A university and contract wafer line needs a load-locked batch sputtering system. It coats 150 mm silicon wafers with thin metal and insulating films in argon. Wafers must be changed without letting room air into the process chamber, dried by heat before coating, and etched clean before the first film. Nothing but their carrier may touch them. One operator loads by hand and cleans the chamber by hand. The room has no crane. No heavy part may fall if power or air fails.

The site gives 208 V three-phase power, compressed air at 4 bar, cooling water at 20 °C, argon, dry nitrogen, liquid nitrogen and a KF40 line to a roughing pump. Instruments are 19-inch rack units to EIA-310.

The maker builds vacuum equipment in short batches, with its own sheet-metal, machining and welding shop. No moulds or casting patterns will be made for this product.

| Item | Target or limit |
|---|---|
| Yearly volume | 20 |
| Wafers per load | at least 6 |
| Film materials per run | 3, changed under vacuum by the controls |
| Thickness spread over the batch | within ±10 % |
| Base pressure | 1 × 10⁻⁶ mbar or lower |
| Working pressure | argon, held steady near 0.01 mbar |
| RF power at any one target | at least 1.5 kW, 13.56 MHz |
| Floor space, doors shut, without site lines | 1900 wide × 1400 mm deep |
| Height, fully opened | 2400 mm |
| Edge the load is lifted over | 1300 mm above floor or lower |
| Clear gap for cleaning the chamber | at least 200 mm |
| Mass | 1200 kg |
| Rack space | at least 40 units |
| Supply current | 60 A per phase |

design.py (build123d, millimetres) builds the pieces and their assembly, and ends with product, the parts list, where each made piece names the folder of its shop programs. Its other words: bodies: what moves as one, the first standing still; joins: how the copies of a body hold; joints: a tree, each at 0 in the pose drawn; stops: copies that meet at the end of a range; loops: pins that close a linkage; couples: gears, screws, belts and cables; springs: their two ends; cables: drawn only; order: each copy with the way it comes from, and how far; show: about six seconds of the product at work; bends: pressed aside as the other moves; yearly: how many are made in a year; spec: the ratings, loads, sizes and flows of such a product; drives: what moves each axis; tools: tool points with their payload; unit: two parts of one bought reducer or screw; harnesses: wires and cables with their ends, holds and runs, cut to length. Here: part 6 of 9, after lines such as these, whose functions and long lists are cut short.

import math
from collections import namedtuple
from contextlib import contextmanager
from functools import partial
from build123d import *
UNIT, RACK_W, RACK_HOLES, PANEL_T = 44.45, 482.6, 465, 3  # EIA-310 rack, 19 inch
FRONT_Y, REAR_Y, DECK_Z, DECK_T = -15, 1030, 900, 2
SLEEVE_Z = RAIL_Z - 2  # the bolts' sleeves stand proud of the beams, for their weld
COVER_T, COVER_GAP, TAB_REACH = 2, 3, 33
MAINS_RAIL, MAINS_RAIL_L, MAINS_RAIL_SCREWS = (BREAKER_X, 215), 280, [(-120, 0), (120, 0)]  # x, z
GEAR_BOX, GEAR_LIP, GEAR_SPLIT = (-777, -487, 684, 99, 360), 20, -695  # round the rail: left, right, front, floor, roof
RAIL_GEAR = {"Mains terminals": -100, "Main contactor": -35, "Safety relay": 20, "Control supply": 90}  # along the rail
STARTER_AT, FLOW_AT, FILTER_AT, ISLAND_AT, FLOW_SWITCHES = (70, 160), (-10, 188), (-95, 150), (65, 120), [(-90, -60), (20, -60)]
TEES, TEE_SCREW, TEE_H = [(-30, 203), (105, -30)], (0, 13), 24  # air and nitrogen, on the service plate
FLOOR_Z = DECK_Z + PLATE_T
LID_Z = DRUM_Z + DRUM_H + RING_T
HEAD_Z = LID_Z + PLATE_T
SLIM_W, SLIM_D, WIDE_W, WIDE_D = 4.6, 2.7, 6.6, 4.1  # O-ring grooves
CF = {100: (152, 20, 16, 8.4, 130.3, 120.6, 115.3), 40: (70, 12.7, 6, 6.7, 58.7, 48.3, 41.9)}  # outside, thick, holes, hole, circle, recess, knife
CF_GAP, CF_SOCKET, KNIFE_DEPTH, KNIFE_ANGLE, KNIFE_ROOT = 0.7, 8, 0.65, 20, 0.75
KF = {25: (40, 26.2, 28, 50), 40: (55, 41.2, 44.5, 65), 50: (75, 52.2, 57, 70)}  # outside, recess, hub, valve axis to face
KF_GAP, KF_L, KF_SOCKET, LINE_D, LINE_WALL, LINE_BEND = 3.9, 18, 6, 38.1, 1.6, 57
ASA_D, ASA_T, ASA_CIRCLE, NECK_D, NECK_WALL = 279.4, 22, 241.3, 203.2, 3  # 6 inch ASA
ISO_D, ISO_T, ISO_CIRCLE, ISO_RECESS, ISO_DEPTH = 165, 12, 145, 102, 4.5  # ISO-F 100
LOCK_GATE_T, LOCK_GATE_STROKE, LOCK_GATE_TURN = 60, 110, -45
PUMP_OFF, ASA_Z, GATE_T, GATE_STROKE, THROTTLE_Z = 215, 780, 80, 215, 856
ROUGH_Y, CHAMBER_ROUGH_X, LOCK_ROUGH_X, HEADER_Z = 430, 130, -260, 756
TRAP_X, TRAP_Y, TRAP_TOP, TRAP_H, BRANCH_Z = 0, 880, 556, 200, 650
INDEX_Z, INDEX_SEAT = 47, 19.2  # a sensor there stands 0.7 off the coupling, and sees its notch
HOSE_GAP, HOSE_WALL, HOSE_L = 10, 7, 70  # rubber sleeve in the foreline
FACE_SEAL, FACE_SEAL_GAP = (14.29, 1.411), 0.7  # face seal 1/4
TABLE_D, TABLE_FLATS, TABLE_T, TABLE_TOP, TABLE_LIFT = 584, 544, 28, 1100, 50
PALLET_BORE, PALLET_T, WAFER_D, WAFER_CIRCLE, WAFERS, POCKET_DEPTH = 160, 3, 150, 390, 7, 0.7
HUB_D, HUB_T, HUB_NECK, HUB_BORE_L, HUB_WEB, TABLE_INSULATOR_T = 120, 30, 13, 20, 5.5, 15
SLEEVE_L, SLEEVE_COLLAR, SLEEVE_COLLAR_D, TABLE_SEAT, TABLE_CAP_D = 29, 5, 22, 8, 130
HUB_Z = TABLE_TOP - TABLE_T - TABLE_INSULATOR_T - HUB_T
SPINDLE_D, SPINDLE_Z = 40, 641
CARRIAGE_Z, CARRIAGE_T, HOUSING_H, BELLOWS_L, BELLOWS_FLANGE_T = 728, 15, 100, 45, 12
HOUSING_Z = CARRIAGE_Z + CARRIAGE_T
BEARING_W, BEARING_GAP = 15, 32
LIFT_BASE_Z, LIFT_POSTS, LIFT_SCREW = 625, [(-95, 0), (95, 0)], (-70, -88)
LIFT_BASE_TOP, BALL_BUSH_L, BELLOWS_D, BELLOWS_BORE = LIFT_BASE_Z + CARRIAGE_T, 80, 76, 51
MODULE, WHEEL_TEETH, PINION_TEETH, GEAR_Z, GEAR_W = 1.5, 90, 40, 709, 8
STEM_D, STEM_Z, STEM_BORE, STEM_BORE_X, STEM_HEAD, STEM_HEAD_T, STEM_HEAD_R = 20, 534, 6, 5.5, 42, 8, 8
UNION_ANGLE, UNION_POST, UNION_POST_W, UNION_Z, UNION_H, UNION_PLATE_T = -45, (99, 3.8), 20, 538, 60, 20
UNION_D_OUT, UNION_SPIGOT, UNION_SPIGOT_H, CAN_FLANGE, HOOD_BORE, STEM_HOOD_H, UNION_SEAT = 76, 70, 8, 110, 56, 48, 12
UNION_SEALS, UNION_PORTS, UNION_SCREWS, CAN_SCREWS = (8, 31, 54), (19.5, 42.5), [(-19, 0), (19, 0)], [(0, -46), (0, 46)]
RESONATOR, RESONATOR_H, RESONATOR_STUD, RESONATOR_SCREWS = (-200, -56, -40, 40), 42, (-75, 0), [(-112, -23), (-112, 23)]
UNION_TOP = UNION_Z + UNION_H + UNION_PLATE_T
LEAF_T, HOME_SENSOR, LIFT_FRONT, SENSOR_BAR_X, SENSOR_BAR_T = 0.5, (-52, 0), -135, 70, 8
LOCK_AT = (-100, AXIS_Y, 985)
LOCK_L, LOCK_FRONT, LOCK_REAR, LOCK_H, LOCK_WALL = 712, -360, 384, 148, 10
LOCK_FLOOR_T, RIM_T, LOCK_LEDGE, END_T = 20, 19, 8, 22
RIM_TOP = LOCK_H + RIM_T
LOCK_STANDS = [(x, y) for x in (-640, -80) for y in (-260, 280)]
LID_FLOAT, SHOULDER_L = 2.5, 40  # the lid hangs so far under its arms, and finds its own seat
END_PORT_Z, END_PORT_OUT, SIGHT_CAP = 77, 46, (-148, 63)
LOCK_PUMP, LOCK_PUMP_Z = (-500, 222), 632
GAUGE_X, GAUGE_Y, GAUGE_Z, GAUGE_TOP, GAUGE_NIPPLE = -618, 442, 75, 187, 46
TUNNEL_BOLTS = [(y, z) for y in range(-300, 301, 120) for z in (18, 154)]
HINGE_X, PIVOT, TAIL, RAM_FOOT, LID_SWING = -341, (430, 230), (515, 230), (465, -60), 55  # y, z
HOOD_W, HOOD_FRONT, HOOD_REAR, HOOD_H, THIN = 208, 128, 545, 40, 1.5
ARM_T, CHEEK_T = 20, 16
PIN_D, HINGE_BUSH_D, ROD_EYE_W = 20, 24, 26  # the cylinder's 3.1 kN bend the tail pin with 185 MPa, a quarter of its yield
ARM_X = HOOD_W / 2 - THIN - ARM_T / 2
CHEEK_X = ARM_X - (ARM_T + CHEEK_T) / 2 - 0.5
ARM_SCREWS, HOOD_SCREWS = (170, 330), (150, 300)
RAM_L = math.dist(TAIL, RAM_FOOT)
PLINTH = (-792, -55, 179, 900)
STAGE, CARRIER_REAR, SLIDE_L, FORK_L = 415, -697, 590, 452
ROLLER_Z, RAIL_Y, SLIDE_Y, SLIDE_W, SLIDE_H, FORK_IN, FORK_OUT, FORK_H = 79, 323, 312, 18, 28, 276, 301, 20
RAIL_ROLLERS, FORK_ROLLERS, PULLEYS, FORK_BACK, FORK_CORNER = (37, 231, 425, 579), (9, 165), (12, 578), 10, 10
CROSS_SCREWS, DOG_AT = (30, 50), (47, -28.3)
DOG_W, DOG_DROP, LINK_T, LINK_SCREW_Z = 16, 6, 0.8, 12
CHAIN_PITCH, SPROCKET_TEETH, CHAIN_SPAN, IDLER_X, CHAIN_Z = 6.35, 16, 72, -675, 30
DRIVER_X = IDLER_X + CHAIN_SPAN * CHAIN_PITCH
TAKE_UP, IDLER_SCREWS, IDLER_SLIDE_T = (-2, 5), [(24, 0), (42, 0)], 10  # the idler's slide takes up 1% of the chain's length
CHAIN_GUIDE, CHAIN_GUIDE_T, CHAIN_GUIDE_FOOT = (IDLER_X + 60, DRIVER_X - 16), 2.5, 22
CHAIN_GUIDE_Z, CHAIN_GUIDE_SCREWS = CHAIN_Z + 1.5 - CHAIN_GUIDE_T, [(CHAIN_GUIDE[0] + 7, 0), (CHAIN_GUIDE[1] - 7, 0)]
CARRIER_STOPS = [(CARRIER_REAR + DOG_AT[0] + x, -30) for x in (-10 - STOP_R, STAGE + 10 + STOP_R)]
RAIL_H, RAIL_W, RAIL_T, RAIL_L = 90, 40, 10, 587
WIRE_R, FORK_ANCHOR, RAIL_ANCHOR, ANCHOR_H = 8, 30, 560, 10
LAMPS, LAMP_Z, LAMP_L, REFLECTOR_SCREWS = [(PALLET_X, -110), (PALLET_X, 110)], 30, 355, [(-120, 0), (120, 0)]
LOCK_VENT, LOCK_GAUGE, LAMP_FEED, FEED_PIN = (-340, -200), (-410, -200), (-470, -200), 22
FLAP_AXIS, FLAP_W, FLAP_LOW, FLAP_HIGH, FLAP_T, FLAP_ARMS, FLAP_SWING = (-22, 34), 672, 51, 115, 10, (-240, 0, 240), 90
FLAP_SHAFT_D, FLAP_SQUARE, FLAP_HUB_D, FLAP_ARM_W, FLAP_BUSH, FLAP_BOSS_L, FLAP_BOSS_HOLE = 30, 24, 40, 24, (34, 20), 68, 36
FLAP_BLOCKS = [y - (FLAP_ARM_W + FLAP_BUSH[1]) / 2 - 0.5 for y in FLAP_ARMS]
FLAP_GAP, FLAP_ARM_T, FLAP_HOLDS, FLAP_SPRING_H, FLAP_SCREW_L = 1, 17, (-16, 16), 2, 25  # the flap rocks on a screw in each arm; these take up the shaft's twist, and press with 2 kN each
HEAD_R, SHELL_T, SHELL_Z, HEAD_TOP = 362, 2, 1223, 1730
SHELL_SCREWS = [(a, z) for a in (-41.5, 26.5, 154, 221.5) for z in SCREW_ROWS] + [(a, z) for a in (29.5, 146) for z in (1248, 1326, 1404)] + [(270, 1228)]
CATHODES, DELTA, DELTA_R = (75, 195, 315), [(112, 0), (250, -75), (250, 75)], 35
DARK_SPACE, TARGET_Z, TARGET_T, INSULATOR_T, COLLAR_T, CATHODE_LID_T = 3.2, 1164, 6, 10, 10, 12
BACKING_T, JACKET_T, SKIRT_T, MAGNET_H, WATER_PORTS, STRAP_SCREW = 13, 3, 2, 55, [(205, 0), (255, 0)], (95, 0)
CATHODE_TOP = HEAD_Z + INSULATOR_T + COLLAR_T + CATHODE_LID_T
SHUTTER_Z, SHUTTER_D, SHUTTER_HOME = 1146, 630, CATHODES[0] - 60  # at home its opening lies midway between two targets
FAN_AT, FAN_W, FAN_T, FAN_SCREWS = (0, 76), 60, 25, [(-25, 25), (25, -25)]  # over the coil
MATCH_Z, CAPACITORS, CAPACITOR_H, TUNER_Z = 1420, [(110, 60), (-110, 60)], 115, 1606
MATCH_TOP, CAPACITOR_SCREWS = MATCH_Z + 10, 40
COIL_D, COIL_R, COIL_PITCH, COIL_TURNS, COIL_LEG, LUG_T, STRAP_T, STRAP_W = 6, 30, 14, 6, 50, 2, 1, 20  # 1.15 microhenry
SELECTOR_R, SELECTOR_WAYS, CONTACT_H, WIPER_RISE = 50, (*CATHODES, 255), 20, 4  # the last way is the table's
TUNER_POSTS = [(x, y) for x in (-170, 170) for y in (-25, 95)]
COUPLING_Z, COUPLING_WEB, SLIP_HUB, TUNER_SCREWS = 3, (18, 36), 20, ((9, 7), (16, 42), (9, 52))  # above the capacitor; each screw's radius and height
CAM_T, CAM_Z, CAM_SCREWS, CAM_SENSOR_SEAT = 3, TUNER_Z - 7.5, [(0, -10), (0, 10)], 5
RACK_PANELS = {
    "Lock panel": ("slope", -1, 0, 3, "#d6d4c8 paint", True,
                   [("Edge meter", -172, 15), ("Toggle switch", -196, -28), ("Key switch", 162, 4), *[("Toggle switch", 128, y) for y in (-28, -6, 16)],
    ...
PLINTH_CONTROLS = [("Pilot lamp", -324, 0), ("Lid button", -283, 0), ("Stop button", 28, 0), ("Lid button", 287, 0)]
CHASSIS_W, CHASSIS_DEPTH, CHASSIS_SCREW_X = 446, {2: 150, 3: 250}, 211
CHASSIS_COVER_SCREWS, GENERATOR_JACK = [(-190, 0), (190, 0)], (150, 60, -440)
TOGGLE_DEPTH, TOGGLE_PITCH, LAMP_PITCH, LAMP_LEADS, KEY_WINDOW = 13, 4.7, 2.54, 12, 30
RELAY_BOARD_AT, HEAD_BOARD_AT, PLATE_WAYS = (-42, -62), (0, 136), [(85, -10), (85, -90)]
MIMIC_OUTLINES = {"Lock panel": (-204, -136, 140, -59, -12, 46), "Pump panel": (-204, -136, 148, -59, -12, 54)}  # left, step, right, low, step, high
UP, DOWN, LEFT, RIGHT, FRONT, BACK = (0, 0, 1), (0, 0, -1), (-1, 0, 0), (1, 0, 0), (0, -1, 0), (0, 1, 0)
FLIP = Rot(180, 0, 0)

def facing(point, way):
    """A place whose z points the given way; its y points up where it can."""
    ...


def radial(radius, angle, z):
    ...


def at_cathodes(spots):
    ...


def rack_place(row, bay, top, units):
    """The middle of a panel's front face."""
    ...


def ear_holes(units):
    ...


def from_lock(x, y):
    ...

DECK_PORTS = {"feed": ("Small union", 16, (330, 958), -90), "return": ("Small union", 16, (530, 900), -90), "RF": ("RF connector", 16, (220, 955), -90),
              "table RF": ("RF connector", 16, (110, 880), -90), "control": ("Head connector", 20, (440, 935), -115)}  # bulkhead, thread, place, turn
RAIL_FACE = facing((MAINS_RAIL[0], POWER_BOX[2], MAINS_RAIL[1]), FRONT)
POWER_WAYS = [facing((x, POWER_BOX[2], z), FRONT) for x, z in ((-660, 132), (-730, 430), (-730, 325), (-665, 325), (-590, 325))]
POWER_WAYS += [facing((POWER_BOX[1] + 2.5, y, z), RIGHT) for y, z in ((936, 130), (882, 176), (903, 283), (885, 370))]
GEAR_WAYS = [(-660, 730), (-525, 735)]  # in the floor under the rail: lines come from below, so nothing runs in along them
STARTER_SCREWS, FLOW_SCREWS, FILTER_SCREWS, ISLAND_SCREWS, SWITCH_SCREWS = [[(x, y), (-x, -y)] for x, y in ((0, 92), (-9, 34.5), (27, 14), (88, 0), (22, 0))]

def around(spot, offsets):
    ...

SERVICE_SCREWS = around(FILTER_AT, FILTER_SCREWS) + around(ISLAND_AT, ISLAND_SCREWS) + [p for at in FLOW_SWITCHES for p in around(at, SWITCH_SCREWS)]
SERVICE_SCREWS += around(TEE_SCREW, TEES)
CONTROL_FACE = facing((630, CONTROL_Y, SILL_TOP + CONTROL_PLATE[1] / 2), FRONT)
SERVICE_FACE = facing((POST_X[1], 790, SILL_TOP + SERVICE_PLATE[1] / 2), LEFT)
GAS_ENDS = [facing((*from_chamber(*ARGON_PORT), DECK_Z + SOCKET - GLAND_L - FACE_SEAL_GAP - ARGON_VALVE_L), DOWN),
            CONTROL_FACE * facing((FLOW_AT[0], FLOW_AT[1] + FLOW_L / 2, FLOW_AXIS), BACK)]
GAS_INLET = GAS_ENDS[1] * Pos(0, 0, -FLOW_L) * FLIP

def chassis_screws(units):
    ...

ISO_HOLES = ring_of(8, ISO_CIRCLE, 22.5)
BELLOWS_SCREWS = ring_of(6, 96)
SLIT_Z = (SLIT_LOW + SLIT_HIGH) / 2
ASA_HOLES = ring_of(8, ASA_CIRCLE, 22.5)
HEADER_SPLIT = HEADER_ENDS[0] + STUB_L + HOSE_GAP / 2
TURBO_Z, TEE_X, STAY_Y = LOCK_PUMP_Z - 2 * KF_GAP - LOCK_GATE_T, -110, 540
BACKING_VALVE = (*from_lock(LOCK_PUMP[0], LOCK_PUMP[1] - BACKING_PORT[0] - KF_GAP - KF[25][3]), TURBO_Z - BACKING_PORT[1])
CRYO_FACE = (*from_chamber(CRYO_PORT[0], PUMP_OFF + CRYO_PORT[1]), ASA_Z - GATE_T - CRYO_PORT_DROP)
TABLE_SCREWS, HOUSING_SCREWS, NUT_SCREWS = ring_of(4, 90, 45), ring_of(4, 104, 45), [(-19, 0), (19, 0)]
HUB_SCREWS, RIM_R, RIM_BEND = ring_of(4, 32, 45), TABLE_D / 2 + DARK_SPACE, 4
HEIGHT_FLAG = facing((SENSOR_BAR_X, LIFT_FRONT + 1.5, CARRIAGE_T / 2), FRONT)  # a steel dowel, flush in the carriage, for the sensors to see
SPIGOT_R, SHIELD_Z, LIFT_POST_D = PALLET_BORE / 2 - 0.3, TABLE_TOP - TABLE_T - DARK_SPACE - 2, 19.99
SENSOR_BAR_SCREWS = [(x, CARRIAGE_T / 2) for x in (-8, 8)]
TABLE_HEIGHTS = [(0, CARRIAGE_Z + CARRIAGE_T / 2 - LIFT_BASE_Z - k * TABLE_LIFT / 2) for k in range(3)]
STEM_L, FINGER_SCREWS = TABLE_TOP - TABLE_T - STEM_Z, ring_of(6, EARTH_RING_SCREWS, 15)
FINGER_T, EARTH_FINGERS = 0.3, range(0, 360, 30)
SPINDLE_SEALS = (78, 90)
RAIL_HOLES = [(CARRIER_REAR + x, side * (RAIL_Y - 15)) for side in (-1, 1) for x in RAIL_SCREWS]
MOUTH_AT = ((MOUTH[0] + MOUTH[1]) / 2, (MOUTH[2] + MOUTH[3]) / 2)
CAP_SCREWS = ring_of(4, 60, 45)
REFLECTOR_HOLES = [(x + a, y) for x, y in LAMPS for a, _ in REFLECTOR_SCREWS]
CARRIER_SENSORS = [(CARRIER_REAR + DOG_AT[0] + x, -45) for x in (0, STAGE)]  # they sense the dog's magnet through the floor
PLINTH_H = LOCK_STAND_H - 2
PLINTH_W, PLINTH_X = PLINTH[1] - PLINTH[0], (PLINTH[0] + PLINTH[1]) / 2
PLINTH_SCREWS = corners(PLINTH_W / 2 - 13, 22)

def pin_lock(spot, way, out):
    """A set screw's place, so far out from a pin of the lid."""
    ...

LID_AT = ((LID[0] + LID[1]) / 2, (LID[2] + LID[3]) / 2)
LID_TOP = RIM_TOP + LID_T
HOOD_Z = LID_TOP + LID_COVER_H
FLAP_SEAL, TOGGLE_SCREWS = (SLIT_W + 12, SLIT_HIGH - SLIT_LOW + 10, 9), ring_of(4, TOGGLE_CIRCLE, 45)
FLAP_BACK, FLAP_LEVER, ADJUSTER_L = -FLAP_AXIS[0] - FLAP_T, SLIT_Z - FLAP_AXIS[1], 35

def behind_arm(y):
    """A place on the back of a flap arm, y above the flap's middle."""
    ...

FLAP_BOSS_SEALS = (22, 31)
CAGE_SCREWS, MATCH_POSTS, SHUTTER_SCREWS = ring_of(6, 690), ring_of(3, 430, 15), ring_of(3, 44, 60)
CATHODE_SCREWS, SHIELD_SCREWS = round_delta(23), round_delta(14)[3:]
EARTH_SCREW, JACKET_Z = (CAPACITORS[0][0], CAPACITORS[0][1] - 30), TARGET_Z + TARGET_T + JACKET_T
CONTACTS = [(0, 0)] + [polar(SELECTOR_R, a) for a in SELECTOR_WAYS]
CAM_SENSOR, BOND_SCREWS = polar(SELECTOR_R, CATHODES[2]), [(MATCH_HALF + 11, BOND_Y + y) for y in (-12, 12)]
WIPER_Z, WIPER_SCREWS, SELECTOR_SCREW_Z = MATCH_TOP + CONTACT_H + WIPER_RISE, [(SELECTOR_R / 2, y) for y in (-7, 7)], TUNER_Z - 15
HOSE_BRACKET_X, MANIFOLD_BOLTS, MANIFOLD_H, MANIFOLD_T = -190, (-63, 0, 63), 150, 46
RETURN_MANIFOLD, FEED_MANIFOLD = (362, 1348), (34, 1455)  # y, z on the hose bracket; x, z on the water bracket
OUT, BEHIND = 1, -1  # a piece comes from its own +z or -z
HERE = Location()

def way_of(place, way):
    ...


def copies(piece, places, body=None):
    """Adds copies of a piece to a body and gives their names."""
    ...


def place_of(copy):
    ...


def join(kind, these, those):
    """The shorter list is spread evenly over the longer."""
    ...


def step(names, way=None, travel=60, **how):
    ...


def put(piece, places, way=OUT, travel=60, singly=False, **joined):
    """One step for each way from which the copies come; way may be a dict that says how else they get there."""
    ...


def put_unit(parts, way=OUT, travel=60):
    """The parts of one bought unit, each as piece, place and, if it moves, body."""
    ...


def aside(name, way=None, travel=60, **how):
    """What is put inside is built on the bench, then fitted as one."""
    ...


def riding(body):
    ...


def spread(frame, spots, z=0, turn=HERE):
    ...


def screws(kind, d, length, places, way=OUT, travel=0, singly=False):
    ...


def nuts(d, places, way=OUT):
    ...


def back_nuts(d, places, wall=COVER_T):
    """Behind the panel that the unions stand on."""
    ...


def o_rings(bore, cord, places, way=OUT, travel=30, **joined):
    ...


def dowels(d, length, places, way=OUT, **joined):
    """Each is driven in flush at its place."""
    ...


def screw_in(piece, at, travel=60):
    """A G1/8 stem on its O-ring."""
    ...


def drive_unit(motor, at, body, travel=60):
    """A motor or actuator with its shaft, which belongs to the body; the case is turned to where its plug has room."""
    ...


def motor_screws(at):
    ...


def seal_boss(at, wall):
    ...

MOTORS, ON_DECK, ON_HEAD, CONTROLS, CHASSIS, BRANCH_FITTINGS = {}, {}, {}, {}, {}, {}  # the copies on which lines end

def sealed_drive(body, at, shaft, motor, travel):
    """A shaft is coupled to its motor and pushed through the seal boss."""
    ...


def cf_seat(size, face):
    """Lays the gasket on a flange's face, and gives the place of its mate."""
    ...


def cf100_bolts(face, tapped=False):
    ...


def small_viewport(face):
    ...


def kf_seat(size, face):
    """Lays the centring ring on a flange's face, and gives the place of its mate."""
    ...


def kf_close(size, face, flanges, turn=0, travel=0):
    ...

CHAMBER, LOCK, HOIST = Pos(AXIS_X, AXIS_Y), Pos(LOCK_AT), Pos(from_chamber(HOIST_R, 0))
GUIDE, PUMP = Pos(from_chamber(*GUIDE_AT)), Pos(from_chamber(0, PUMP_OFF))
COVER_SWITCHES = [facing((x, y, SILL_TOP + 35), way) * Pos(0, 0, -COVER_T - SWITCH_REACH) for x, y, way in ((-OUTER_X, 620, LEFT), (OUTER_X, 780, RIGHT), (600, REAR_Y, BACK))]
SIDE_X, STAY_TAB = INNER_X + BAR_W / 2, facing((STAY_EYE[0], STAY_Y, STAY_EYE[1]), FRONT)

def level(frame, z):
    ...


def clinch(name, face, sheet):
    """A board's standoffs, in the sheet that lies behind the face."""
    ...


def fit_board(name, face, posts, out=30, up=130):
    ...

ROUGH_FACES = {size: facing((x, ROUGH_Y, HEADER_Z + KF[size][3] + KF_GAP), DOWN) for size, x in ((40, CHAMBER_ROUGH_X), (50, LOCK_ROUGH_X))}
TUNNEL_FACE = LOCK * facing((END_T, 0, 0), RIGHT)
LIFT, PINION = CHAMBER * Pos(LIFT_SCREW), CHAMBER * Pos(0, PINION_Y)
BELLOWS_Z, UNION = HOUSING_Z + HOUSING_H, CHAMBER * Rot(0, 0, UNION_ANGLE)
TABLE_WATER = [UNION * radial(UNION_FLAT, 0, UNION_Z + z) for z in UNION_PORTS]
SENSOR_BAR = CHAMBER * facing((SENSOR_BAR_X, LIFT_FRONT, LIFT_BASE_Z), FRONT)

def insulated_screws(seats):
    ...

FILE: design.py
def lay_table():
    put("Lift post", spread(CHAMBER, LIFT_POSTS, LIFT_BASE_TOP), DOWN, 200)
    with aside("table drive", DOWN, 440):
        with riding("lift"):
            housing = put("Spindle housing", level(CHAMBER, HOUSING_Z))
        bellows = put("Table bellows", level(CHAMBER, BELLOWS_Z))
        put("Bellows flange", level(CHAMBER, BELLOWS_Z + BELLOWS_L), weld=bellows)
        with riding("lift"):
            o_rings(SPINDLE_D, 3.5, [level(CHAMBER, HOUSING_Z + z) for z in SPINDLE_SEALS], UP, 90, press=housing)
        o_rings(56, 3.5, level(CHAMBER, DECK_Z - SLIM_D / 2))
        with riding("table"):
            spindle = put("Spindle", level(CHAMBER, SPINDLE_Z), DOWN, 320)
            put("Stem bush", level(CHAMBER, SPINDLE_Z), DOWN, press=spindle)
        for z in (HOUSING_Z + BEARING_W + BEARING_GAP, HOUSING_Z):
            inner, outer = put_unit([("Bearing inner ring", level(CHAMBER, z), "table"), ("Bearing outer ring", level(CHAMBER, z), "lift")], DOWN, 175)
            join("press", [inner, outer], spindle + housing)
            if z > HOUSING_Z:
                for piece, body in (("Inner spacer", "table"), ("Outer spacer", "lift")):
                    with riding(body):
                        put(piece, level(CHAMBER, HOUSING_Z + BEARING_W), DOWN, 165)
        with riding("lift"):
            carriage = put("Lift carriage", level(CHAMBER, CARRIAGE_Z), DOWN, 115)
            dowels(10, 40, [level(CHAMBER, CARRIAGE_Z) * HEIGHT_FLAG], press=carriage)
            screws("Cap screw", 6, 20, spread(CHAMBER, HOUSING_SCREWS, CARRIAGE_Z + 6.5, FLIP))
            put("Ball bush", spread(CHAMBER, LIFT_POSTS, LIFT_BASE_TOP + TABLE_LIFT), UP, press=carriage)
            MOTORS["table"] = drive_unit("Gear motor", level(PINION, HOUSING_Z), "table pinion")
            motor_screws(level(PINION, HOUSING_Z))
        with riding("table"):
            put("Table gear", level(CHAMBER, GEAR_Z), DOWN, 115)
            screws("Set screw", 6, 10, CHAMBER * radial(29, 0, GEAR_Z + 13))
        with riding("table pinion"):
            put("Table pinion", level(PINION, GEAR_Z), DOWN)
            screws("Set screw", 4, 6, PINION * radial(9, 0, GEAR_Z + 13))
        put_unit([("Lift nut", level(LIFT, CARRIAGE_Z), "lift"), ("Lift screw", level(LIFT, LIFT_BASE_Z), "lift screw")], DOWN, 80)
        with riding("lift"):
            screws("Cap screw", 4, 16, spread(LIFT, NUT_SCREWS, CARRIAGE_Z - 6, FLIP))
            put("Union post", UNION * Pos(*UNION_POST, UNION_TOP), DOWN)
            screws("Bolt", 8, 35, UNION * Pos(*UNION_POST, HOUSING_Z))
            put("Home sensor", CHAMBER * Pos(*HOME_SENSOR, HOUSING_Z + 12), UP, 40)
    screws("Cap screw", 6, 20, spread(CHAMBER, BELLOWS_SCREWS, BELLOWS_Z + BELLOWS_L, FLIP), travel=95, singly=True)
    put("Thrust bearing", level(LIFT, LIFT_BASE_TOP), DOWN)
    put("Lift base", level(CHAMBER, LIFT_BASE_Z), DOWN)
    screws("Bolt", 8, 35, spread(CHAMBER, LIFT_POSTS, LIFT_BASE_Z, FLIP))
    MOTORS["lift"] = drive_unit("Gear motor", level(LIFT, LIFT_BASE_Z) * FLIP, "lift screw")
    motor_screws(level(LIFT, LIFT_BASE_Z) * FLIP)
    with riding("lift screw"):
        screws("Set screw", 4, 6, LIFT * radial(9, 0, LIFT_BASE_TOP + 15), travel=18)
    with riding("table"):
        under = TABLE_TOP - TABLE_T
        with aside("table hub", UP, 200):
            hub = put("Table hub", level(CHAMBER, HUB_Z))
            put("Table shield", level(CHAMBER, SHIELD_Z), weld=hub)
            o_rings(SPINDLE_D, 3.5, level(CHAMBER, HUB_Z + HUB_BORE_L / 2), DOWN, press=hub)
        screws("Cap screw", 4, 16, spread(CHAMBER, HUB_SCREWS, HUB_Z + HUB_BORE_L + HUB_WEB))
        o_rings(56, 3.5, level(CHAMBER, HUB_Z + HUB_T + SLIM_D / 2), UP, 160)
        put("Table insulator", level(CHAMBER, HUB_Z + HUB_T), UP, 160)
        o_rings(56, 3.5, level(CHAMBER, under - SLIM_D / 2), UP, 160)
        with aside("stem", UP, 680):
            put("Stem head", level(CHAMBER, under), solder=put("Table stem", level(CHAMBER, STEM_Z)))  # silver solder
        o_rings(30, 2.5, level(CHAMBER, under - 0.95), UP, 160)
        with aside("table top", UP, 160):
            table = put("Table", level(CHAMBER, under), braze=put("Table floor", level(CHAMBER, under)))
        insulated_screws(spread(CHAMBER, TABLE_SCREWS, under + TABLE_SEAT))
        put("Table cap", level(CHAMBER, TABLE_TOP), rests=table)
        pallet = put("Pallet", level(CHAMBER, TABLE_TOP), UP, 120, rests=table)
        put("Wafer", [level(CHAMBER, TABLE_TOP + PALLET_T - POCKET_DEPTH) * at for at in PolarLocations(WAFER_CIRCLE / 2, WAFERS)], UP, 120, rests=pallet)


def lay_table_services():
    put("Chamber liner", level(CHAMBER, FLOOR_Z), UP, 280, rests=["Base plate-1"])
    with riding("lift"):
        plate, contact = level(CHAMBER, UNION_Z + UNION_H), level(CHAMBER, UNION_Z + UNION_H + UNION_SPIGOT_H)
        with aside("rotary union", DOWN, 145):
            union = put("Rotary union", level(UNION, UNION_Z))
            o_rings(STEM_D, 2.5, [level(UNION, UNION_Z + z) for z in UNION_SEALS], UP, UNION_H + UNION_SPIGOT_H, press=union)
            put("Stem can", level(UNION, UNION_Z), DOWN, 70)
            put("Water fitting", TABLE_WATER)
            put("Stem contact", contact * Rot(0, 0, 90))
            put("Table resonator", plate, DOWN)
            screws("Pan screw", 5, 10, spread(contact, UNION_SCREWS + [RESONATOR_STUD], LEAF_T))
            put("Union plate", plate)
            put("Earth ring", level(plate, STEM_HOOD_H))
            screws("Pan screw", 4, 8, spread(plate, FINGER_SCREWS, STEM_HOOD_H + FINGER_T))
            screws("Cap screw", 6, 20, spread(plate, CAN_SCREWS + RESONATOR_SCREWS, UNION_SEAT))
        screws("Bolt", 8, 35, UNION * Pos(*UNION_POST, UNION_Z + UNION_H) * FLIP)
    put("Sensor bar", SENSOR_BAR)
    screws("Cap screw", 4, 16, spread(SENSOR_BAR, SENSOR_BAR_SCREWS, SENSOR_BAR_T))
    put("Position sensor", spread(SENSOR_BAR, TABLE_HEIGHTS, SENSOR_BAR_T))


FLAP_BOSS, CARRIER_BOSS = LOCK * facing((FLAP_AXIS[0], LOCK_REAR, FLAP_AXIS[1]), BACK), LOCK * facing((DRIVER_X, 0, -LOCK_FLOOR_T), DOWN)
END_PORT, TURBO_PORT = LOCK * facing((-LOCK_L - END_PORT_OUT, 0, END_PORT_Z), LEFT), facing((*from_lock(*LOCK_PUMP), LOCK_PUMP_Z), DOWN)
GAUGE_PORT = LOCK * Pos(GAUGE_X, GAUGE_Y, GAUGE_TOP)


def on_hinge(x, spot=(0, 0)):
    """A place on the lid's linkage, x from its middle; z runs along the pins."""
    return LOCK * facing((HINGE_X + x, *spot), RIGHT)


CARRIER, ROLLERS = LOCK * Pos(CARRIER_REAR, 0, ROLLER_Z), {-1: "Vee roller", 1: "Track roller"}  # by the side of the slide bar in which they run


def lay_transport():
    for name, side, turn in (("front rail", -1, Pos(RAIL_L, 0) * Rot(0, 0, 180)), ("rear rail", 1, HERE)):
        with aside(name, path=[[50, -70 * side, 0], [0, 0, 200]]):
            put("Carrier rail", LOCK * Pos(CARRIER_REAR, side * RAIL_Y) * turn)
            put(ROLLERS[side], [CARRIER * facing((x, side * RAIL_Y, 0), (0, -side, 0)) for x in RAIL_ROLLERS])
    screws("Cap screw", 6, 20, spread(LOCK, RAIL_HOLES, 10))
    put("Chain guide", LOCK, UP, 170)
    screws("Cap screw", 4, 10, spread(LOCK, CHAIN_GUIDE_SCREWS, CHAIN_GUIDE_T))
    sealed_drive("sprocket", CARRIER_BOSS, "Carrier shaft", "Gear motor", 140)
    with riding("sprocket"):
        put("Drive sprocket", LOCK * Pos(DRIVER_X, 0, CHAIN_Z), UP, 170)
        screws("Set screw", 4, 6, LOCK * Pos(DRIVER_X, 0) * radial(11, 0, CHAIN_Z - 14), travel=30)
    idler = LOCK * Pos(IDLER_X, 0)
    under_rim = {"path": [[0, 0, 60], [60, 0, 0], [0, 0, 130]]}
    put("Idler slide", idler, under_rim)
    with riding("idler"):
        put("Idler sprocket", level(idler, CHAIN_Z), under_rim)
    put("Cover screw", level(idler, CHAIN_Z + 1.6), under_rim)
    put("Carrier stop", spread(LOCK, CARRIER_STOPS[:1]), under_rim)
    put("Carrier chain", level(idler, CHAIN_Z), {"in_place": "opened"})
    screws("Cap screw", 6, 20, spread(idler, IDLER_SCREWS, IDLER_SLIDE_T))
    screws("Cap screw", 6, 45, spread(LOCK, CARRIER_STOPS[:1], 35), under_rim)
    with riding("carrier"), aside("cross bar", path=[[580, 0, 0], [0, 12, 0], [0, 0, 150]]):
        dog = LOCK * Pos(CARRIER_REAR + DOG_AT[0], DOG_AT[1], CHAIN_Z - DOG_DROP)
        put("Dog magnet", dog, DOWN, glue=put("Chain dog", dog, DOWN, weld=put("Slide cross bar", level(CARRIER, -SLIDE_H / 2))))  # vacuum epoxy
        link = dog * Pos(0, DOG_W / 2, DOG_DROP)
        put("Attachment link", link, BACK, 20)
        screws("Cap screw", 4, 10, link * facing((0, LINK_T, LINK_SCREW_Z), BACK))
    put("Carrier stop", spread(LOCK, CARRIER_STOPS[1:]))
    screws("Cap screw", 6, 45, spread(LOCK, CARRIER_STOPS[1:], 35))
    with aside("carrier", RIGHT, 760):  # through the slit
        with riding("fork"):
            put("Fork", CARRIER)
            for side in (-1, 1):
                put(ROLLERS[-side], [CARRIER * facing((x, side * FORK_OUT, 0), (0, side, 0)) for x in FORK_ROLLERS])
        with riding("carrier"):
            put("Slide bar", spread(CARRIER, [(0, -SLIDE_Y), (0, SLIDE_Y)]), RIGHT, 470)
            put("Wire pulley", spread(CARRIER, [(x, side * SLIDE_Y) for side in (-1, 1) for x in PULLEYS], SLIDE_H / 2))
    with riding("carrier"):
        for side in (-1, 1):
            screws("Cap screw", 4, 45, spread(CARRIER, [(x, side * SLIDE_Y) for x in CROSS_SCREWS], SLIDE_H / 2), {"path": [[0, 0, 47], [60, -60 * side, 0], [0, 0, 90]]})
    for body, x, out, z in (("fork", FORK_ANCHOR, -1, FORK_H / 2), ("frame", RAIL_ANCHOR, 1, RAIL_H - ROLLER_Z)):
        for side in (-1, 1):
            at, way = CARRIER * Pos(x, side * (SLIDE_Y + 2 * out * WIRE_R), z) * Rot(0, 0, 90 + 90 * side * out), {"path": [[0, 0, 20], [30, -60 * side, 0], [0, 0, 90]]}
            with riding(body):
                put("Wire anchor", at, way)
                screws("Cap screw", 4, 16, level(at, ANCHOR_H), way)


def on_flap_shaft(y):
    return LOCK * facing((FLAP_AXIS[0], y, FLAP_AXIS[1]), FRONT)


def lay_flap():
    seat, outside = LOCK * facing((0, 0, SLIT_Z), RIGHT), level(FLAP_BOSS, FLAP_BOSS_L)
    with riding("flap"):
        with aside("flap", path=[[0, 0, 10], [-50, MOUTH_AT[1], 0], [0, 0, 170]]):
            flap = put("Flap", seat)
            arms = put("Flap arm", [on_flap_shaft(y) for y in FLAP_ARMS], LEFT)
            middles, holds = [[place_of(arm) * behind_arm(y) for arm in arms for y in ys] for ys in ((0,), FLAP_HOLDS)]
            nuts(8, middles)
            screws("Bolt", 8, ADJUSTER_L, [level(at, ADJUSTER_L - FLAP_ARM_T - FLAP_GAP) for at in middles])
            put("Flap screw", holds, OUT, FLAP_SCREW_L)
            put("Flap seal", level(seat, -SLIM_D), press=flap)
        shaft = put("Flap shaft", FLAP_BOSS, OUT, 790)
        pins = [on_flap_shaft(y) * radial(FLAP_HUB_D / 2, 180, 0) for y in FLAP_ARMS]
        join("press", dowels(10, FLAP_HUB_D, pins, {"path": [[-50, 0, 0], [0, 0, 170]]}, press=shaft), arms)
    MOTORS["flap"] = drive_unit("Flap actuator", outside, "flap")
    screws("Bolt", 8, 35, spread(outside, TOGGLE_SCREWS, -14, FLIP))


def lay_lamps():
    troughs = put("Lamp reflector", spread(LOCK, LAMPS), {"path": [[0, 0, 2], [0, 50, 0], [0, 0, 180]]})
    screws("Cap screw", 4, 10, spread(LOCK, REFLECTOR_HOLES, 1))
    put("Heater lamp", spread(LOCK, LAMPS, LAMP_Z), UP, 160, rests=troughs)

def lay_lock():
    put("Lock stand", spread(LOCK, LOCK_STANDS, DECK_Z - LOCK_AT[2]))
    put("Tunnel seal", TUNNEL_FACE * Pos(0, SLIT_Z, WIDE_D) * FLIP, LEFT)
    with aside("lock body", UP, 550):
        floor = put("Lock floor", level(LOCK, -LOCK_FLOOR_T))
        blocks = put("Flap bearing block", [on_flap_shaft(y) for y in FLAP_BLOCKS], UP, weld=floor)
        walls = put("Lock front wall", LOCK * facing((0, LOCK_FRONT, 0), FRONT), weld=floor)
        walls += put("Lock rear wall", LOCK * facing((0, LOCK_REAR, 0), FRONT), BACK, weld=floor)
        walls += put("Lock end wall", LOCK * facing((-LOCK_L, 0, 0), RIGHT), LEFT, weld=floor + walls)
        rim = put("Lock rim", level(LOCK, LOCK_H), weld=walls)
        put("Valve seat plate", LOCK * facing((0, 0, 0), RIGHT), weld=floor + rim + walls[:2])
        put("CF100 tapped flange", END_PORT * FLIP, BEHIND, weld=walls[2:])
        put("ISO100 flange", TURBO_PORT * FLIP, BEHIND, weld=put("Lock pump tube", level(TURBO_PORT * FLIP, CF_SOCKET), BEHIND, weld=floor))
        put("KF50 flange", ROUGH_FACES[50] * FLIP, DOWN, weld=put("Lock roughing stub", level(ROUGH_FACES[50] * FLIP, KF_L - KF_SOCKET), DOWN, weld=floor))
        elbow = put("Gauge elbow", LOCK * Pos(GAUGE_X, LOCK_REAR - LOCK_WALL, GAUGE_Z), BACK, weld=walls[1:2])
        port = put("KF40 flange", GAUGE_PORT * FLIP, UP, weld=elbow)
        put("Lamp feedthrough", LOCK * Pos(LAMP_FEED), UP, 230, weld=floor)
        boss = put("Flap boss", FLAP_BOSS, weld=walls[1:2])
        o_rings(FLAP_SHAFT_D, 2.5, [level(FLAP_BOSS, z) for z in FLAP_BOSS_SEALS], OUT, FLAP_BOSS_L, press=boss)
        put("Flap bush", level(FLAP_BOSS, FLAP_BOSS_L - FLAP_BUSH[1]), press=boss)
        put("Flap bush", [level(on_flap_shaft(y), -FLAP_BUSH[1] / 2) for y in FLAP_BLOCKS], {"path": [[0, -25, 0], [-50, 0, 0], [0, 0, 170]]}, press=blocks)
        seal_boss(CARRIER_BOSS, floor)
        cheeks = put("Hinge cheek", [on_hinge(side * CHEEK_X) for side in (-1, 1)], BACK, weld=floor)
        join("weld", cheeks, rim)
        put("Hinge bush", [on_hinge(side * CHEEK_X - CHEEK_T / 2, PIVOT) for side in (-1, 1)], OUT, 30, press=cheeks)
        lay_lamps()
        lay_transport()
        lay_flap()
        for piece, spot in (("Vent valve", LOCK_VENT), ("Thermocouple gauge", LOCK_GAUGE)):
            screw_in(piece, LOCK * Pos(*spot, -LOCK_FLOOR_T) * FLIP, 20)
        put("Carrier sensor", spread(LOCK, CARRIER_SENSORS, -LOCK_FLOOR_T, FLIP), DOWN, 20)
    screws("Bolt", 8, 35, spread(TUNNEL_FACE, TUNNEL_BOLTS, END_T))
    screws("Cap screw", 10, 130, spread(LOCK, LOCK_STANDS, SLEEVE_Z - LOCK_AT[2], FLIP), singly=True)
    at = cf_seat(100, END_PORT)
    put("Reducing flange", at)
    cf100_bolts(END_PORT, True)
    small_viewport(level(at, CF[100][1]))
    cap = LOCK * facing((SIGHT_CAP[0], LOCK_FRONT, SIGHT_CAP[1]), FRONT)
    o_rings(40, 3.5, level(cap, SLIM_D / 2))
    put("Port cap", cap)
    screws("Cap screw", 4, 16, spread(cap, CAP_SCREWS, 11))
    at = kf_seat(40, GAUGE_PORT)
    nipple, end = put("Gauge nipple", at), level(at, GAUGE_NIPPLE)
    kf_close(40, GAUGE_PORT, port + nipple, 180)
    kf_close(40, end, nipple + put("KF40 blank", kf_seat(40, end)), 180)
    front = facing((PLINTH_X, PLINTH[2], DECK_Z + PLINTH_H / 2), FRONT)
    with aside("plinth controls", FRONT, 100):
        fit_controls(put("Plinth panel", front), front, PLINTH_CONTROLS)
    screws("Pan screw", 4, 8, spread(front, PLINTH_SCREWS))


RAM_WAY = (0, (TAIL[0] - RAM_FOOT[0]) / RAM_L, (TAIL[1] - RAM_FOOT[1]) / RAM_L)


def lay_lid():
    put("Lid seal", LOCK * Pos(*MOUTH_AT, RIM_TOP - WIDE_D), press=["Lock rim-1"])
    ram = LOCK * Plane((HINGE_X, *RAM_FOOT), x_dir=RIGHT, z_dir=RAM_WAY).location
    put_unit([("Lid cylinder", ram, "lid cylinder"), ("Lid cylinder rod", level(ram, RAM_L), "lid rod")], BACK, 200)
    put("Arm pin", on_hinge(0, RAM_FOOT), RIGHT, 190)
    screws("Set screw", 6, 10, on_hinge(CHEEK_X) * pin_lock(RAM_FOOT, RIGHT, PIN_D / 2 + 9), travel=16)
    with riding("lid"):
        put("Lock lid", level(LOCK, RIM_TOP), UP, 100)
        put("Lid arm", [on_hinge(side * ARM_X) for side in (-1, 1)], UP)
        hangers = spread(LOCK, [(HINGE_X + side * ARM_X, y) for side in (-1, 1) for y in ARM_SCREWS], LID_TOP)
        put("Shoulder screw", hangers, UP, 70)
        put("Arm pin", [on_hinge(0, spot) for spot in (PIVOT, TAIL)], RIGHT, 215)
        screws("Set screw", 6, 10, [on_hinge(side * ARM_X) * pin_lock(spot, BACK, PIN_D / 2 + 9) for side in (-1, 1) for spot in (PIVOT, TAIL)], travel=16)
        with aside("lid cover", UP, 80):
            put("Arm hood", LOCK * Pos(HINGE_X, (HOOD_FRONT + HOOD_REAR) / 2, HOOD_Z), weld=put("Lid cover", LOCK * Pos(*LID_AT, LID_TOP + LID_FLOAT)))
        screws("Pan screw", 4, 8, [LOCK * facing((HINGE_X + side * HOOD_W / 2, y, HOOD_Z + 8), (side, 0, 0)) for side in (-1, 1) for y in HOOD_SCREWS])


GATE_Z = ASA_Z - GATE_T
TRAP = Pos(TRAP_X, TRAP_Y, TRAP_TOP - TRAP_H / 2)
LOCK_GATE = Pos(*from_lock(*LOCK_PUMP), TURBO_Z + KF_GAP) * Rot(0, 0, LOCK_GATE_TURN)
HEADER_SLEEVE = facing((HEADER_SPLIT, ROUGH_Y, HEADER_Z), LEFT)


def put_valve(name, at, way=OUT):
    return put_unit([(f"{name} valve", at), (f"{name} poppet", at, name.lower())], way)[:1]


def lock_gate_bolts(places, path):
    """The two at the valve's bonnet come in along the path."""
    for at in places:
        x, y, _ = at.position - TURBO_PORT.position
        screws("Bolt", 8, 35, at, {"path": path} if x > 0 > y else OUT)


def lay_pumps():
    gate = level(PUMP, GATE_Z) * Rot(0, 0, 180)
    step(copies("Gate valve", gate) + copies("Gate", gate, "gate"), path=[[0, 0, -40], [70, 0, 0], [0, 500, 0]])
    under = level(TURBO_PORT, KF_GAP + LOCK_GATE_T)
    put("ISO100 ring", level(TURBO_PORT, KF_GAP / 2), OUT, 20)
    with aside("lock pump", path=[[0, 0, -4], [-500, 0, 0]]):
        put_unit([("Lock gate valve", LOCK_GATE), ("Lock gate", LOCK_GATE, "lock gate")])
        put("ISO100 ring", level(under, KF_GAP / 2), OUT, 20)
        put("Turbo pump", level(under, KF_GAP))
        lock_gate_bolts(spread(under, ISO_HOLES, KF_GAP + ISO_T), [[0, 0, -40], [50, -50, 0], [0, 0, -200]])
    lock_gate_bolts(spread(TURBO_PORT, ISO_HOLES, -ISO_T, FLIP), [[0, 0, 40], [0, -100, 0], [-400, 0, 0]])
    valves = {}
    for size, face in ROUGH_FACES.items():
        kf_seat(size, face)
    with aside("foreline", path=[[0, 0, -340], [170, 0, 0], [0, 700, 0]]):
        header = put("Foreline header", facing((TRAP_X, ROUGH_Y, HEADER_Z), RIGHT))
        branch = put("Foreline branch", Pos(TRAP_X, ROUGH_Y, HEADER_Z), DOWN, weld=header)
        put("Foreline stay", facing((TRAP_X, STAY_Y, BRANCH_Z), FRONT), UP, weld=branch)
        hose = put("Foreline sleeve", level(HEADER_SLEEVE, -HOSE_L / 2), press=header)
        put("Hose clamp", [level(HEADER_SLEEVE, side * (HOSE_L / 2 - 13)) for side in (-1, 1)], OUT, HOSE_L, clamp=hose)
        ends = {40: header, 50: put("Chamber roughing stub", level(HEADER_SLEEVE, HOSE_GAP / 2), press=hose)}
        inlet = level(TRAP, TRAP_H / 2 + KF_GAP) * FLIP
        end = put("KF40 flange", inlet * FLIP, DOWN, weld=branch)
        for piece, size, x, turn in (("Lock roughing", 50, LOCK_ROUGH_X, 0), ("Chamber roughing", 40, CHAMBER_ROUGH_X, 180)):
            at = Pos(x, ROUGH_Y, HEADER_Z) * Rot(0, 0, turn)
            face = at * facing((KF[size][3] + KF_GAP, 0, 0), LEFT)
            flange = put(f"KF{size} flange", face * FLIP, BEHIND, weld=ends[size])
            kf_seat(size, face)
            valves[size] = put_valve(piece, at, way_of(face, OUT))
            kf_close(size, face, flange + valves[size], -90)
    for size, face in ROUGH_FACES.items():
        kf_close(size, face, [f"KF{size} flange-1"] + valves[size], 90)
    screws("Cap screw", 6, 20, level(STAY_TAB, 5))
    kf_seat(40, inlet)
    trap, outlet = put("Sieve trap", TRAP, DOWN), level(TRAP, -TRAP_H / 2) * FLIP
    kf_close(40, inlet, end + trap)
    kf_close(40, outlet, trap + put("Foreline elbow", kf_seat(40, outlet) * FLIP, DOWN))
    screws("Stud", 20, 90, spread(PUMP, ASA_HOLES, GATE_Z - 70, FLIP))
    put("Cryopump", level(PUMP, GATE_Z), DOWN, 80)
    for at in spread(PUMP, ASA_HOLES, GATE_Z - ASA_T, FLIP):
        nuts(20, at, {"path": [[0, 0, -280], [0, 100 if at.position.Y > PUMP.position.Y else -160, 0]]})


def lay_copper_lines():
    face = Pos(CRYO_FACE)
    at = kf_seat(25, face)
    with aside("regeneration line", path=[[0, 0, 10], [0, 500, 0]]):
        line = put("Regeneration pipe", HERE)
        flange = put("KF25 flange", at, DOWN, solder=line)
    kf_close(25, face, ["Cryopump-1"] + flange, 90)
    valve = Pos(BACKING_VALVE) * Rot(0, 0, 90)
    inlet, outlet = valve * facing((KF[25][3] + KF_GAP, 0, 0), LEFT), level(valve, KF[25][3])
    kf_seat(25, inlet)
    with aside("backing line", path=[[0, -30, 0], [-900, 0, 0]]):
        flange = put("KF25 flange", level(outlet, KF_GAP), DOWN, solder=put("Backing pipe", HERE, solder=line + ["Foreline branch-1"]))
        put("KF25 ring", level(outlet, KF_GAP / 2), DOWN)
        body = put_valve("Backing", valve, DOWN)
        kf_close(25, outlet, body + flange, 90)
    kf_close(25, inlet, ["Turbo pump-1"] + body)


def lay_services():
    put("Deck grommet", POWER_WAYS, OUT, 20, True, snap=["Power box-1"])
    put("Deck grommet", spread(HERE, GEAR_WAYS, GEAR_BOX[3], FLIP), OUT, 20, snap=["Switchgear hood-1"])
    rail = put("Mains rail", RAIL_FACE, OUT, 160)
    screws("Pan screw", 5, 10, spread(RAIL_FACE, MAINS_RAIL_SCREWS, 1))
    for piece, x in RAIL_GEAR.items():
        put(piece, RAIL_FACE * Pos(x, 0), OUT, 150, snap=rail)
    put("Cover switch", COVER_SWITCHES, BEHIND, 100)
    for piece, spots in (("Air filter", [FILTER_AT]), ("Valve island", [ISLAND_AT]), ("Flow switch", FLOW_SWITCHES)):
        put(piece, spread(SERVICE_FACE, spots), OUT, 90)
    put("Hose tee", spread(SERVICE_FACE, TEES, TEE_H), OUT, 90)
    screws("Pan screw", 5, 10, spread(SERVICE_FACE, SERVICE_SCREWS, 4), travel=100)
    starter = CONTROL_FACE * Pos(*STARTER_AT, -COVER_T) * FLIP
    put("Hoist starter", starter)
    screws("Pan screw", 5, 10, spread(starter, STARTER_SCREWS, 4), travel=90)
    fit_board(*clinch("Relay board", CONTROL_FACE * Pos(*RELAY_BOARD_AT, -COVER_T) * Rot(0, 180, 0), ["Control plate-1"]), 110, 20)
    put("Deck grommet", spread(CONTROL_FACE, PLATE_WAYS), OUT, 20, snap=["Control plate-1"])
    for name, (piece, d, at, turn) in DECK_PORTS.items():
        ON_DECK[name] = fit_unions(piece, [Pos(*at, DECK_Z) * Rot(0, 0, turn)], d)


def lay_argon():
    put("Argon gasket", GAS_ENDS[0])
    with aside("argon line", DOWN, 330):
        line = put("Argon line", HERE)
        put("Argon gland", [level(at, FACE_SEAL_GAP) for at in GAS_ENDS], BEHIND, weld=line)
    put("Argon gasket", GAS_ENDS[1], DOWN)
    with aside("flow controller", DOWN, 200):
        put("Mass flow controller", CONTROL_FACE * Pos(FLOW_AT))
        put("Argon gasket", GAS_INLET)
        put("Argon gland", level(GAS_INLET, FACE_SEAL_GAP))
    screws("Cap screw", 4, 10, spread(CONTROL_FACE, around(FLOW_AT, FLOW_SCREWS), -COVER_T, FLIP))


def fit_controls(panel, front, controls):
    fitted = CONTROLS[panel[0].rsplit("-", 1)[0]] = {}
    for name in dict.fromkeys(c[0] for c in controls):
        places = spread(front, [c[1:] for c in controls if c[0] == name])
        if name == "Toggle switch":
            fitted[name] = put(name, places, BEHIND, 30)
            put("Toggle nut", places, OUT, 20)
        elif name in ("Red lamp", "Green lamp"):
            fitted[name] = put(name, [level(at, -PANEL_T - 1) for at in places], BEHIND, 30, glue=panel)
        elif name.endswith("dial"):
            fitted[name] = put("Dial switch", places, BEHIND, 30)
            put("Dial nut", places, OUT, 20)
            put(name, places, OUT, 20, press=fitted[name])
        elif name == "Stop button":
            fitted[name] = put_unit([(name, places[0]), ("Stop button head", places[0])], OUT, 250)[:1]
            join("snap", fitted[name], panel)
        else:
            fitted[name] = put(name, places, OUT, 250, snap=panel)


RACK_UNITS_BOUGHT = {"Turbo controller": ("slope", 0, 3, 1), "Flow controller": ("slope", 1, 3, 2), "Heater supply": ("rack", -1, 6, 4), "RF generator": ("rack", 0, 5, 5)}
BLANK_PANEL = ("rack", -1, 0, 2)


def lay_racks():
    for name, (row, bay, top, units, _, boxed, controls) in RACK_PANELS.items():
        front = rack_place(row, bay, top, units)
        with aside(name.lower(), way_of(front, OUT), 300):
            fit_controls(put(name, front), front, controls)
            if boxed:
                size = "Tall" if units == 3 else "Low"
                if name in MIMIC_OUTLINES:
                    parts = [copy for kind in ("Toggle switch", "Green lamp", "Red lamp") for copy in CONTROLS[name][kind]]
                    put(name.replace("panel", "mimic board"), level(front, -TOGGLE_DEPTH) * FLIP, solder=parts)
                wrap = put(f"{size} chassis", level(front, -PANEL_T), BEHIND, 120)
                CHASSIS[name] = fit_board(*clinch("Control board", level(front, COVER_T - PANEL_T - CHASSIS_DEPTH[units]), wrap))
                screws("Flat screw", 4, 8, spread(front, chassis_screws(units)))
                put(f"{size} chassis cover", [level(front, -PANEL_T - k) * Rot(0, 0, 180 * k) for k in range(2)], BEHIND, 260, True)
                screws("Pan screw", 4, 8, spread(front, CHASSIS_COVER_SCREWS, -PANEL_T - CHASSIS_DEPTH[units] - 2, FLIP))
        screws("Pan screw", 5, 10, spread(front, ear_holes(units)))
    for name, where in (*RACK_UNITS_BOUGHT.items(), ("Blank panel", BLANK_PANEL)):
        front, ears = rack_place(*where), ear_holes(where[3])
        put(name, front, OUT, 500)
        screws("Pan screw", 5, 10, spread(front, ears[2:] if name == "Flow controller" else ears))


CATHODE_FRAMES = [CHAMBER * Rot(0, 0, a) for a in CATHODES]


def lay_cathodes():
    top = CATHODE_TOP - CATHODE_LID_T

    def three(piece, z, way=UP, travel=80, **joined):
        return put(piece, [level(at, z) for at in CATHODE_FRAMES], way, travel, **joined)

    three("Cathode seal", HEAD_Z)
    three("Cathode insulator", HEAD_Z)
    three("Cathode seal", HEAD_Z + INSULATOR_T - SLIM_D)
    for k, at in enumerate(CATHODE_FRAMES, 1):
        with aside(f"cathode {k}", UP, 80):
            plate = put("Backing plate", level(at, TARGET_Z + TARGET_T))
            put("Cathode collar", level(at, HEAD_Z + INSULATOR_T), braze=put("Cathode jacket", level(at, JACKET_Z), braze=plate))
            put("Target", level(at, TARGET_Z) * FLIP, solder=plate)
    three("Cathode seal", top - SLIM_D)
    with aside("magnet packs", UP, 80):
        lids = three("Cathode lid", top)
        for pole in ("Outer magnet", "Inner magnet"):
            three(pole, top - MAGNET_H, DOWN, glue=lids)
    insulated_screws(spread(CHAMBER, at_cathodes(CATHODE_SCREWS), CATHODE_TOP))
    BRANCH_FITTINGS["cathodes"] = put("Water fitting", spread(CHAMBER, at_cathodes(WATER_PORTS), CATHODE_TOP))
    with aside("dark space shields", DOWN):
        three("Shield flange", LID_Z, weld=three("Dark space shield", LID_Z))
    screws("Cap screw", 4, 10, spread(CHAMBER, at_cathodes(SHIELD_SCREWS), LID_Z - 3, FLIP))


def lay_shutter():
    sealed_drive("shutter", level(CHAMBER, HEAD_Z), "Shutter shaft", "Gear motor", 160)
    put("Position sensor", CHAMBER * radial(INDEX_SEAT, 0, HEAD_Z + INDEX_Z), OUT, 20)
    with riding("shutter"):
        put("Shutter hub", level(CHAMBER, SHUTTER_Z + 2), DOWN)
        screws("Set screw", 4, 6, CHAMBER * radial(11, 0, SHUTTER_Z + 16))
        put("Shutter", level(CHAMBER, SHUTTER_Z), DOWN)
        screws("Cap screw", 4, 10, spread(CHAMBER, SHUTTER_SCREWS, SHUTTER_Z, FLIP))


TUNERS = dict(zip(("load", "tune"), spread(CHAMBER, CAPACITORS)))


def lay_match():
    put("Match post", spread(CHAMBER, MATCH_POSTS, HEAD_Z))
    top, selector = MATCH_TOP + CAPACITOR_H, CATHODE_FRAMES[2]
    with aside("match", UP, 210):
        put("Match shelf", level(CHAMBER, MATCH_Z))
        put("Tuner post", spread(CHAMBER, TUNER_POSTS, MATCH_TOP))
        screws("Cap screw", 6, 20, spread(CHAMBER, TUNER_POSTS, MATCH_Z, FLIP))
        for body, at in TUNERS.items():
            put_unit([("Vacuum capacitor", level(at, MATCH_TOP)), ("Capacitor shaft", level(at, top), body)])
        put("Selector contact", spread(CHAMBER, CONTACTS, MATCH_TOP))
        put("Cathode strap", [at * Pos(SELECTOR_R, 0, MATCH_Z) for at in CATHODE_FRAMES], DOWN)
        put("Earth strap", level(TUNERS["load"], MATCH_Z) * Rot(0, 0, -90), DOWN)
        put("Common strap", level(CHAMBER, MATCH_Z), DOWN)
        screws("Cap screw", 6, 20, spread(CHAMBER, CAPACITORS + CONTACTS[:-1], MATCH_Z - STRAP_T, FLIP) + spread(CHAMBER, CONTACTS[-1:], MATCH_Z, FLIP))
        with riding("selector"), aside("selector", UP):
            put("Selector shaft", level(selector, WIPER_Z + LEAF_T))
            put("Selector wiper", level(selector, WIPER_Z), DOWN)
            screws("Cap screw", 4, 10, spread(selector, WIPER_SCREWS, WIPER_Z, FLIP))
        lugs = [level(at, top) * Rot(0, 0, turn) for at, turn in zip(TUNERS.values(), (0, 180))]
        with aside("coil", UP, 80):
            axis = Plane((-COIL_TURNS * COIL_PITCH / 2, CAPACITORS[0][1], top + LUG_T + COIL_D / 2 - COIL_R), UP, RIGHT)
            put("Coil lug", lugs, DOWN, 80, solder=put("Match coil", CHAMBER * axis.location))
        screws("Pan screw", 5, 10, [at * Pos(-CAPACITOR_SCREWS / 2, 0, LUG_T) for at in lugs])
        with riding("selector"):
            put("Selector cam", level(selector, CAM_Z))
            screws("Cap screw", 4, 10, spread(selector, CAM_SCREWS, CAM_Z + CAM_T))
        for body, at in TUNERS.items():
            with riding(body):
                put("Tuner coupling", level(at, top + COUPLING_Z))
                put("Slip hub", level(at, top + COUPLING_Z + COUPLING_WEB[1]))
        put("Tuner plate", level(CHAMBER, TUNER_Z))
        screws("Cap screw", 6, 20, spread(CHAMBER, TUNER_POSTS, TUNER_Z + 10))
        fan = CHAMBER * Pos(*FAN_AT, TUNER_Z + 10)
        put("Match fan", fan)
        screws("Cap screw", 4, 10, spread(fan, FAN_SCREWS, 3), travel=35)
        ON_HEAD["selector"] = put("Position sensor", CHAMBER * Pos(*CAM_SENSOR, TUNER_Z + CAM_SENSOR_SEAT), UP, 20)[0]
        locks = [(r, top + COUPLING_Z + z) for r, z in TUNER_SCREWS]
        for body, at in (*TUNERS.items(), ("selector", selector)):
            MOTORS[body] = drive_unit("Gear motor", level(at, TUNER_Z + 10), body)
            motor_screws(level(at, TUNER_Z + 10))
            with riding(body):
                screws("Set screw", 4, 6, [at * radial(r, 0, z) for r, z in (locks if body in TUNERS else [(9, SELECTOR_SCREW_Z)])], travel=15)
    screws("Cap screw", 6, 20, spread(CHAMBER, MATCH_POSTS, MATCH_TOP))
    screws("Pan screw", 4, 8, spread(CHAMBER, at_cathodes([STRAP_SCREW]), CATHODE_TOP + STRAP_T) + spread(CHAMBER, [EARTH_SCREW], HEAD_Z + STRAP_T), singly=True)


def shell_screws(start, end):
    screws("Pan screw", 5, 10, [CHAMBER * radial(HEAD_R, a, z) for a, z in SHELL_SCREWS if start < a < end])


def fit_unions(piece, places, d):
    unions = put(piece, places, singly=True)
    back_nuts(d, places)
    return unions[0]


MANIFOLDS = {"return": CHAMBER * facing((HOSE_BRACKET_X + SHELL_T, *RETURN_MANIFOLD), LEFT) * Rot(0, 0, 180),
             "feed": GUIDE * facing((FEED_MANIFOLD[0], SHELL_T, FEED_MANIFOLD[1]), FRONT)}
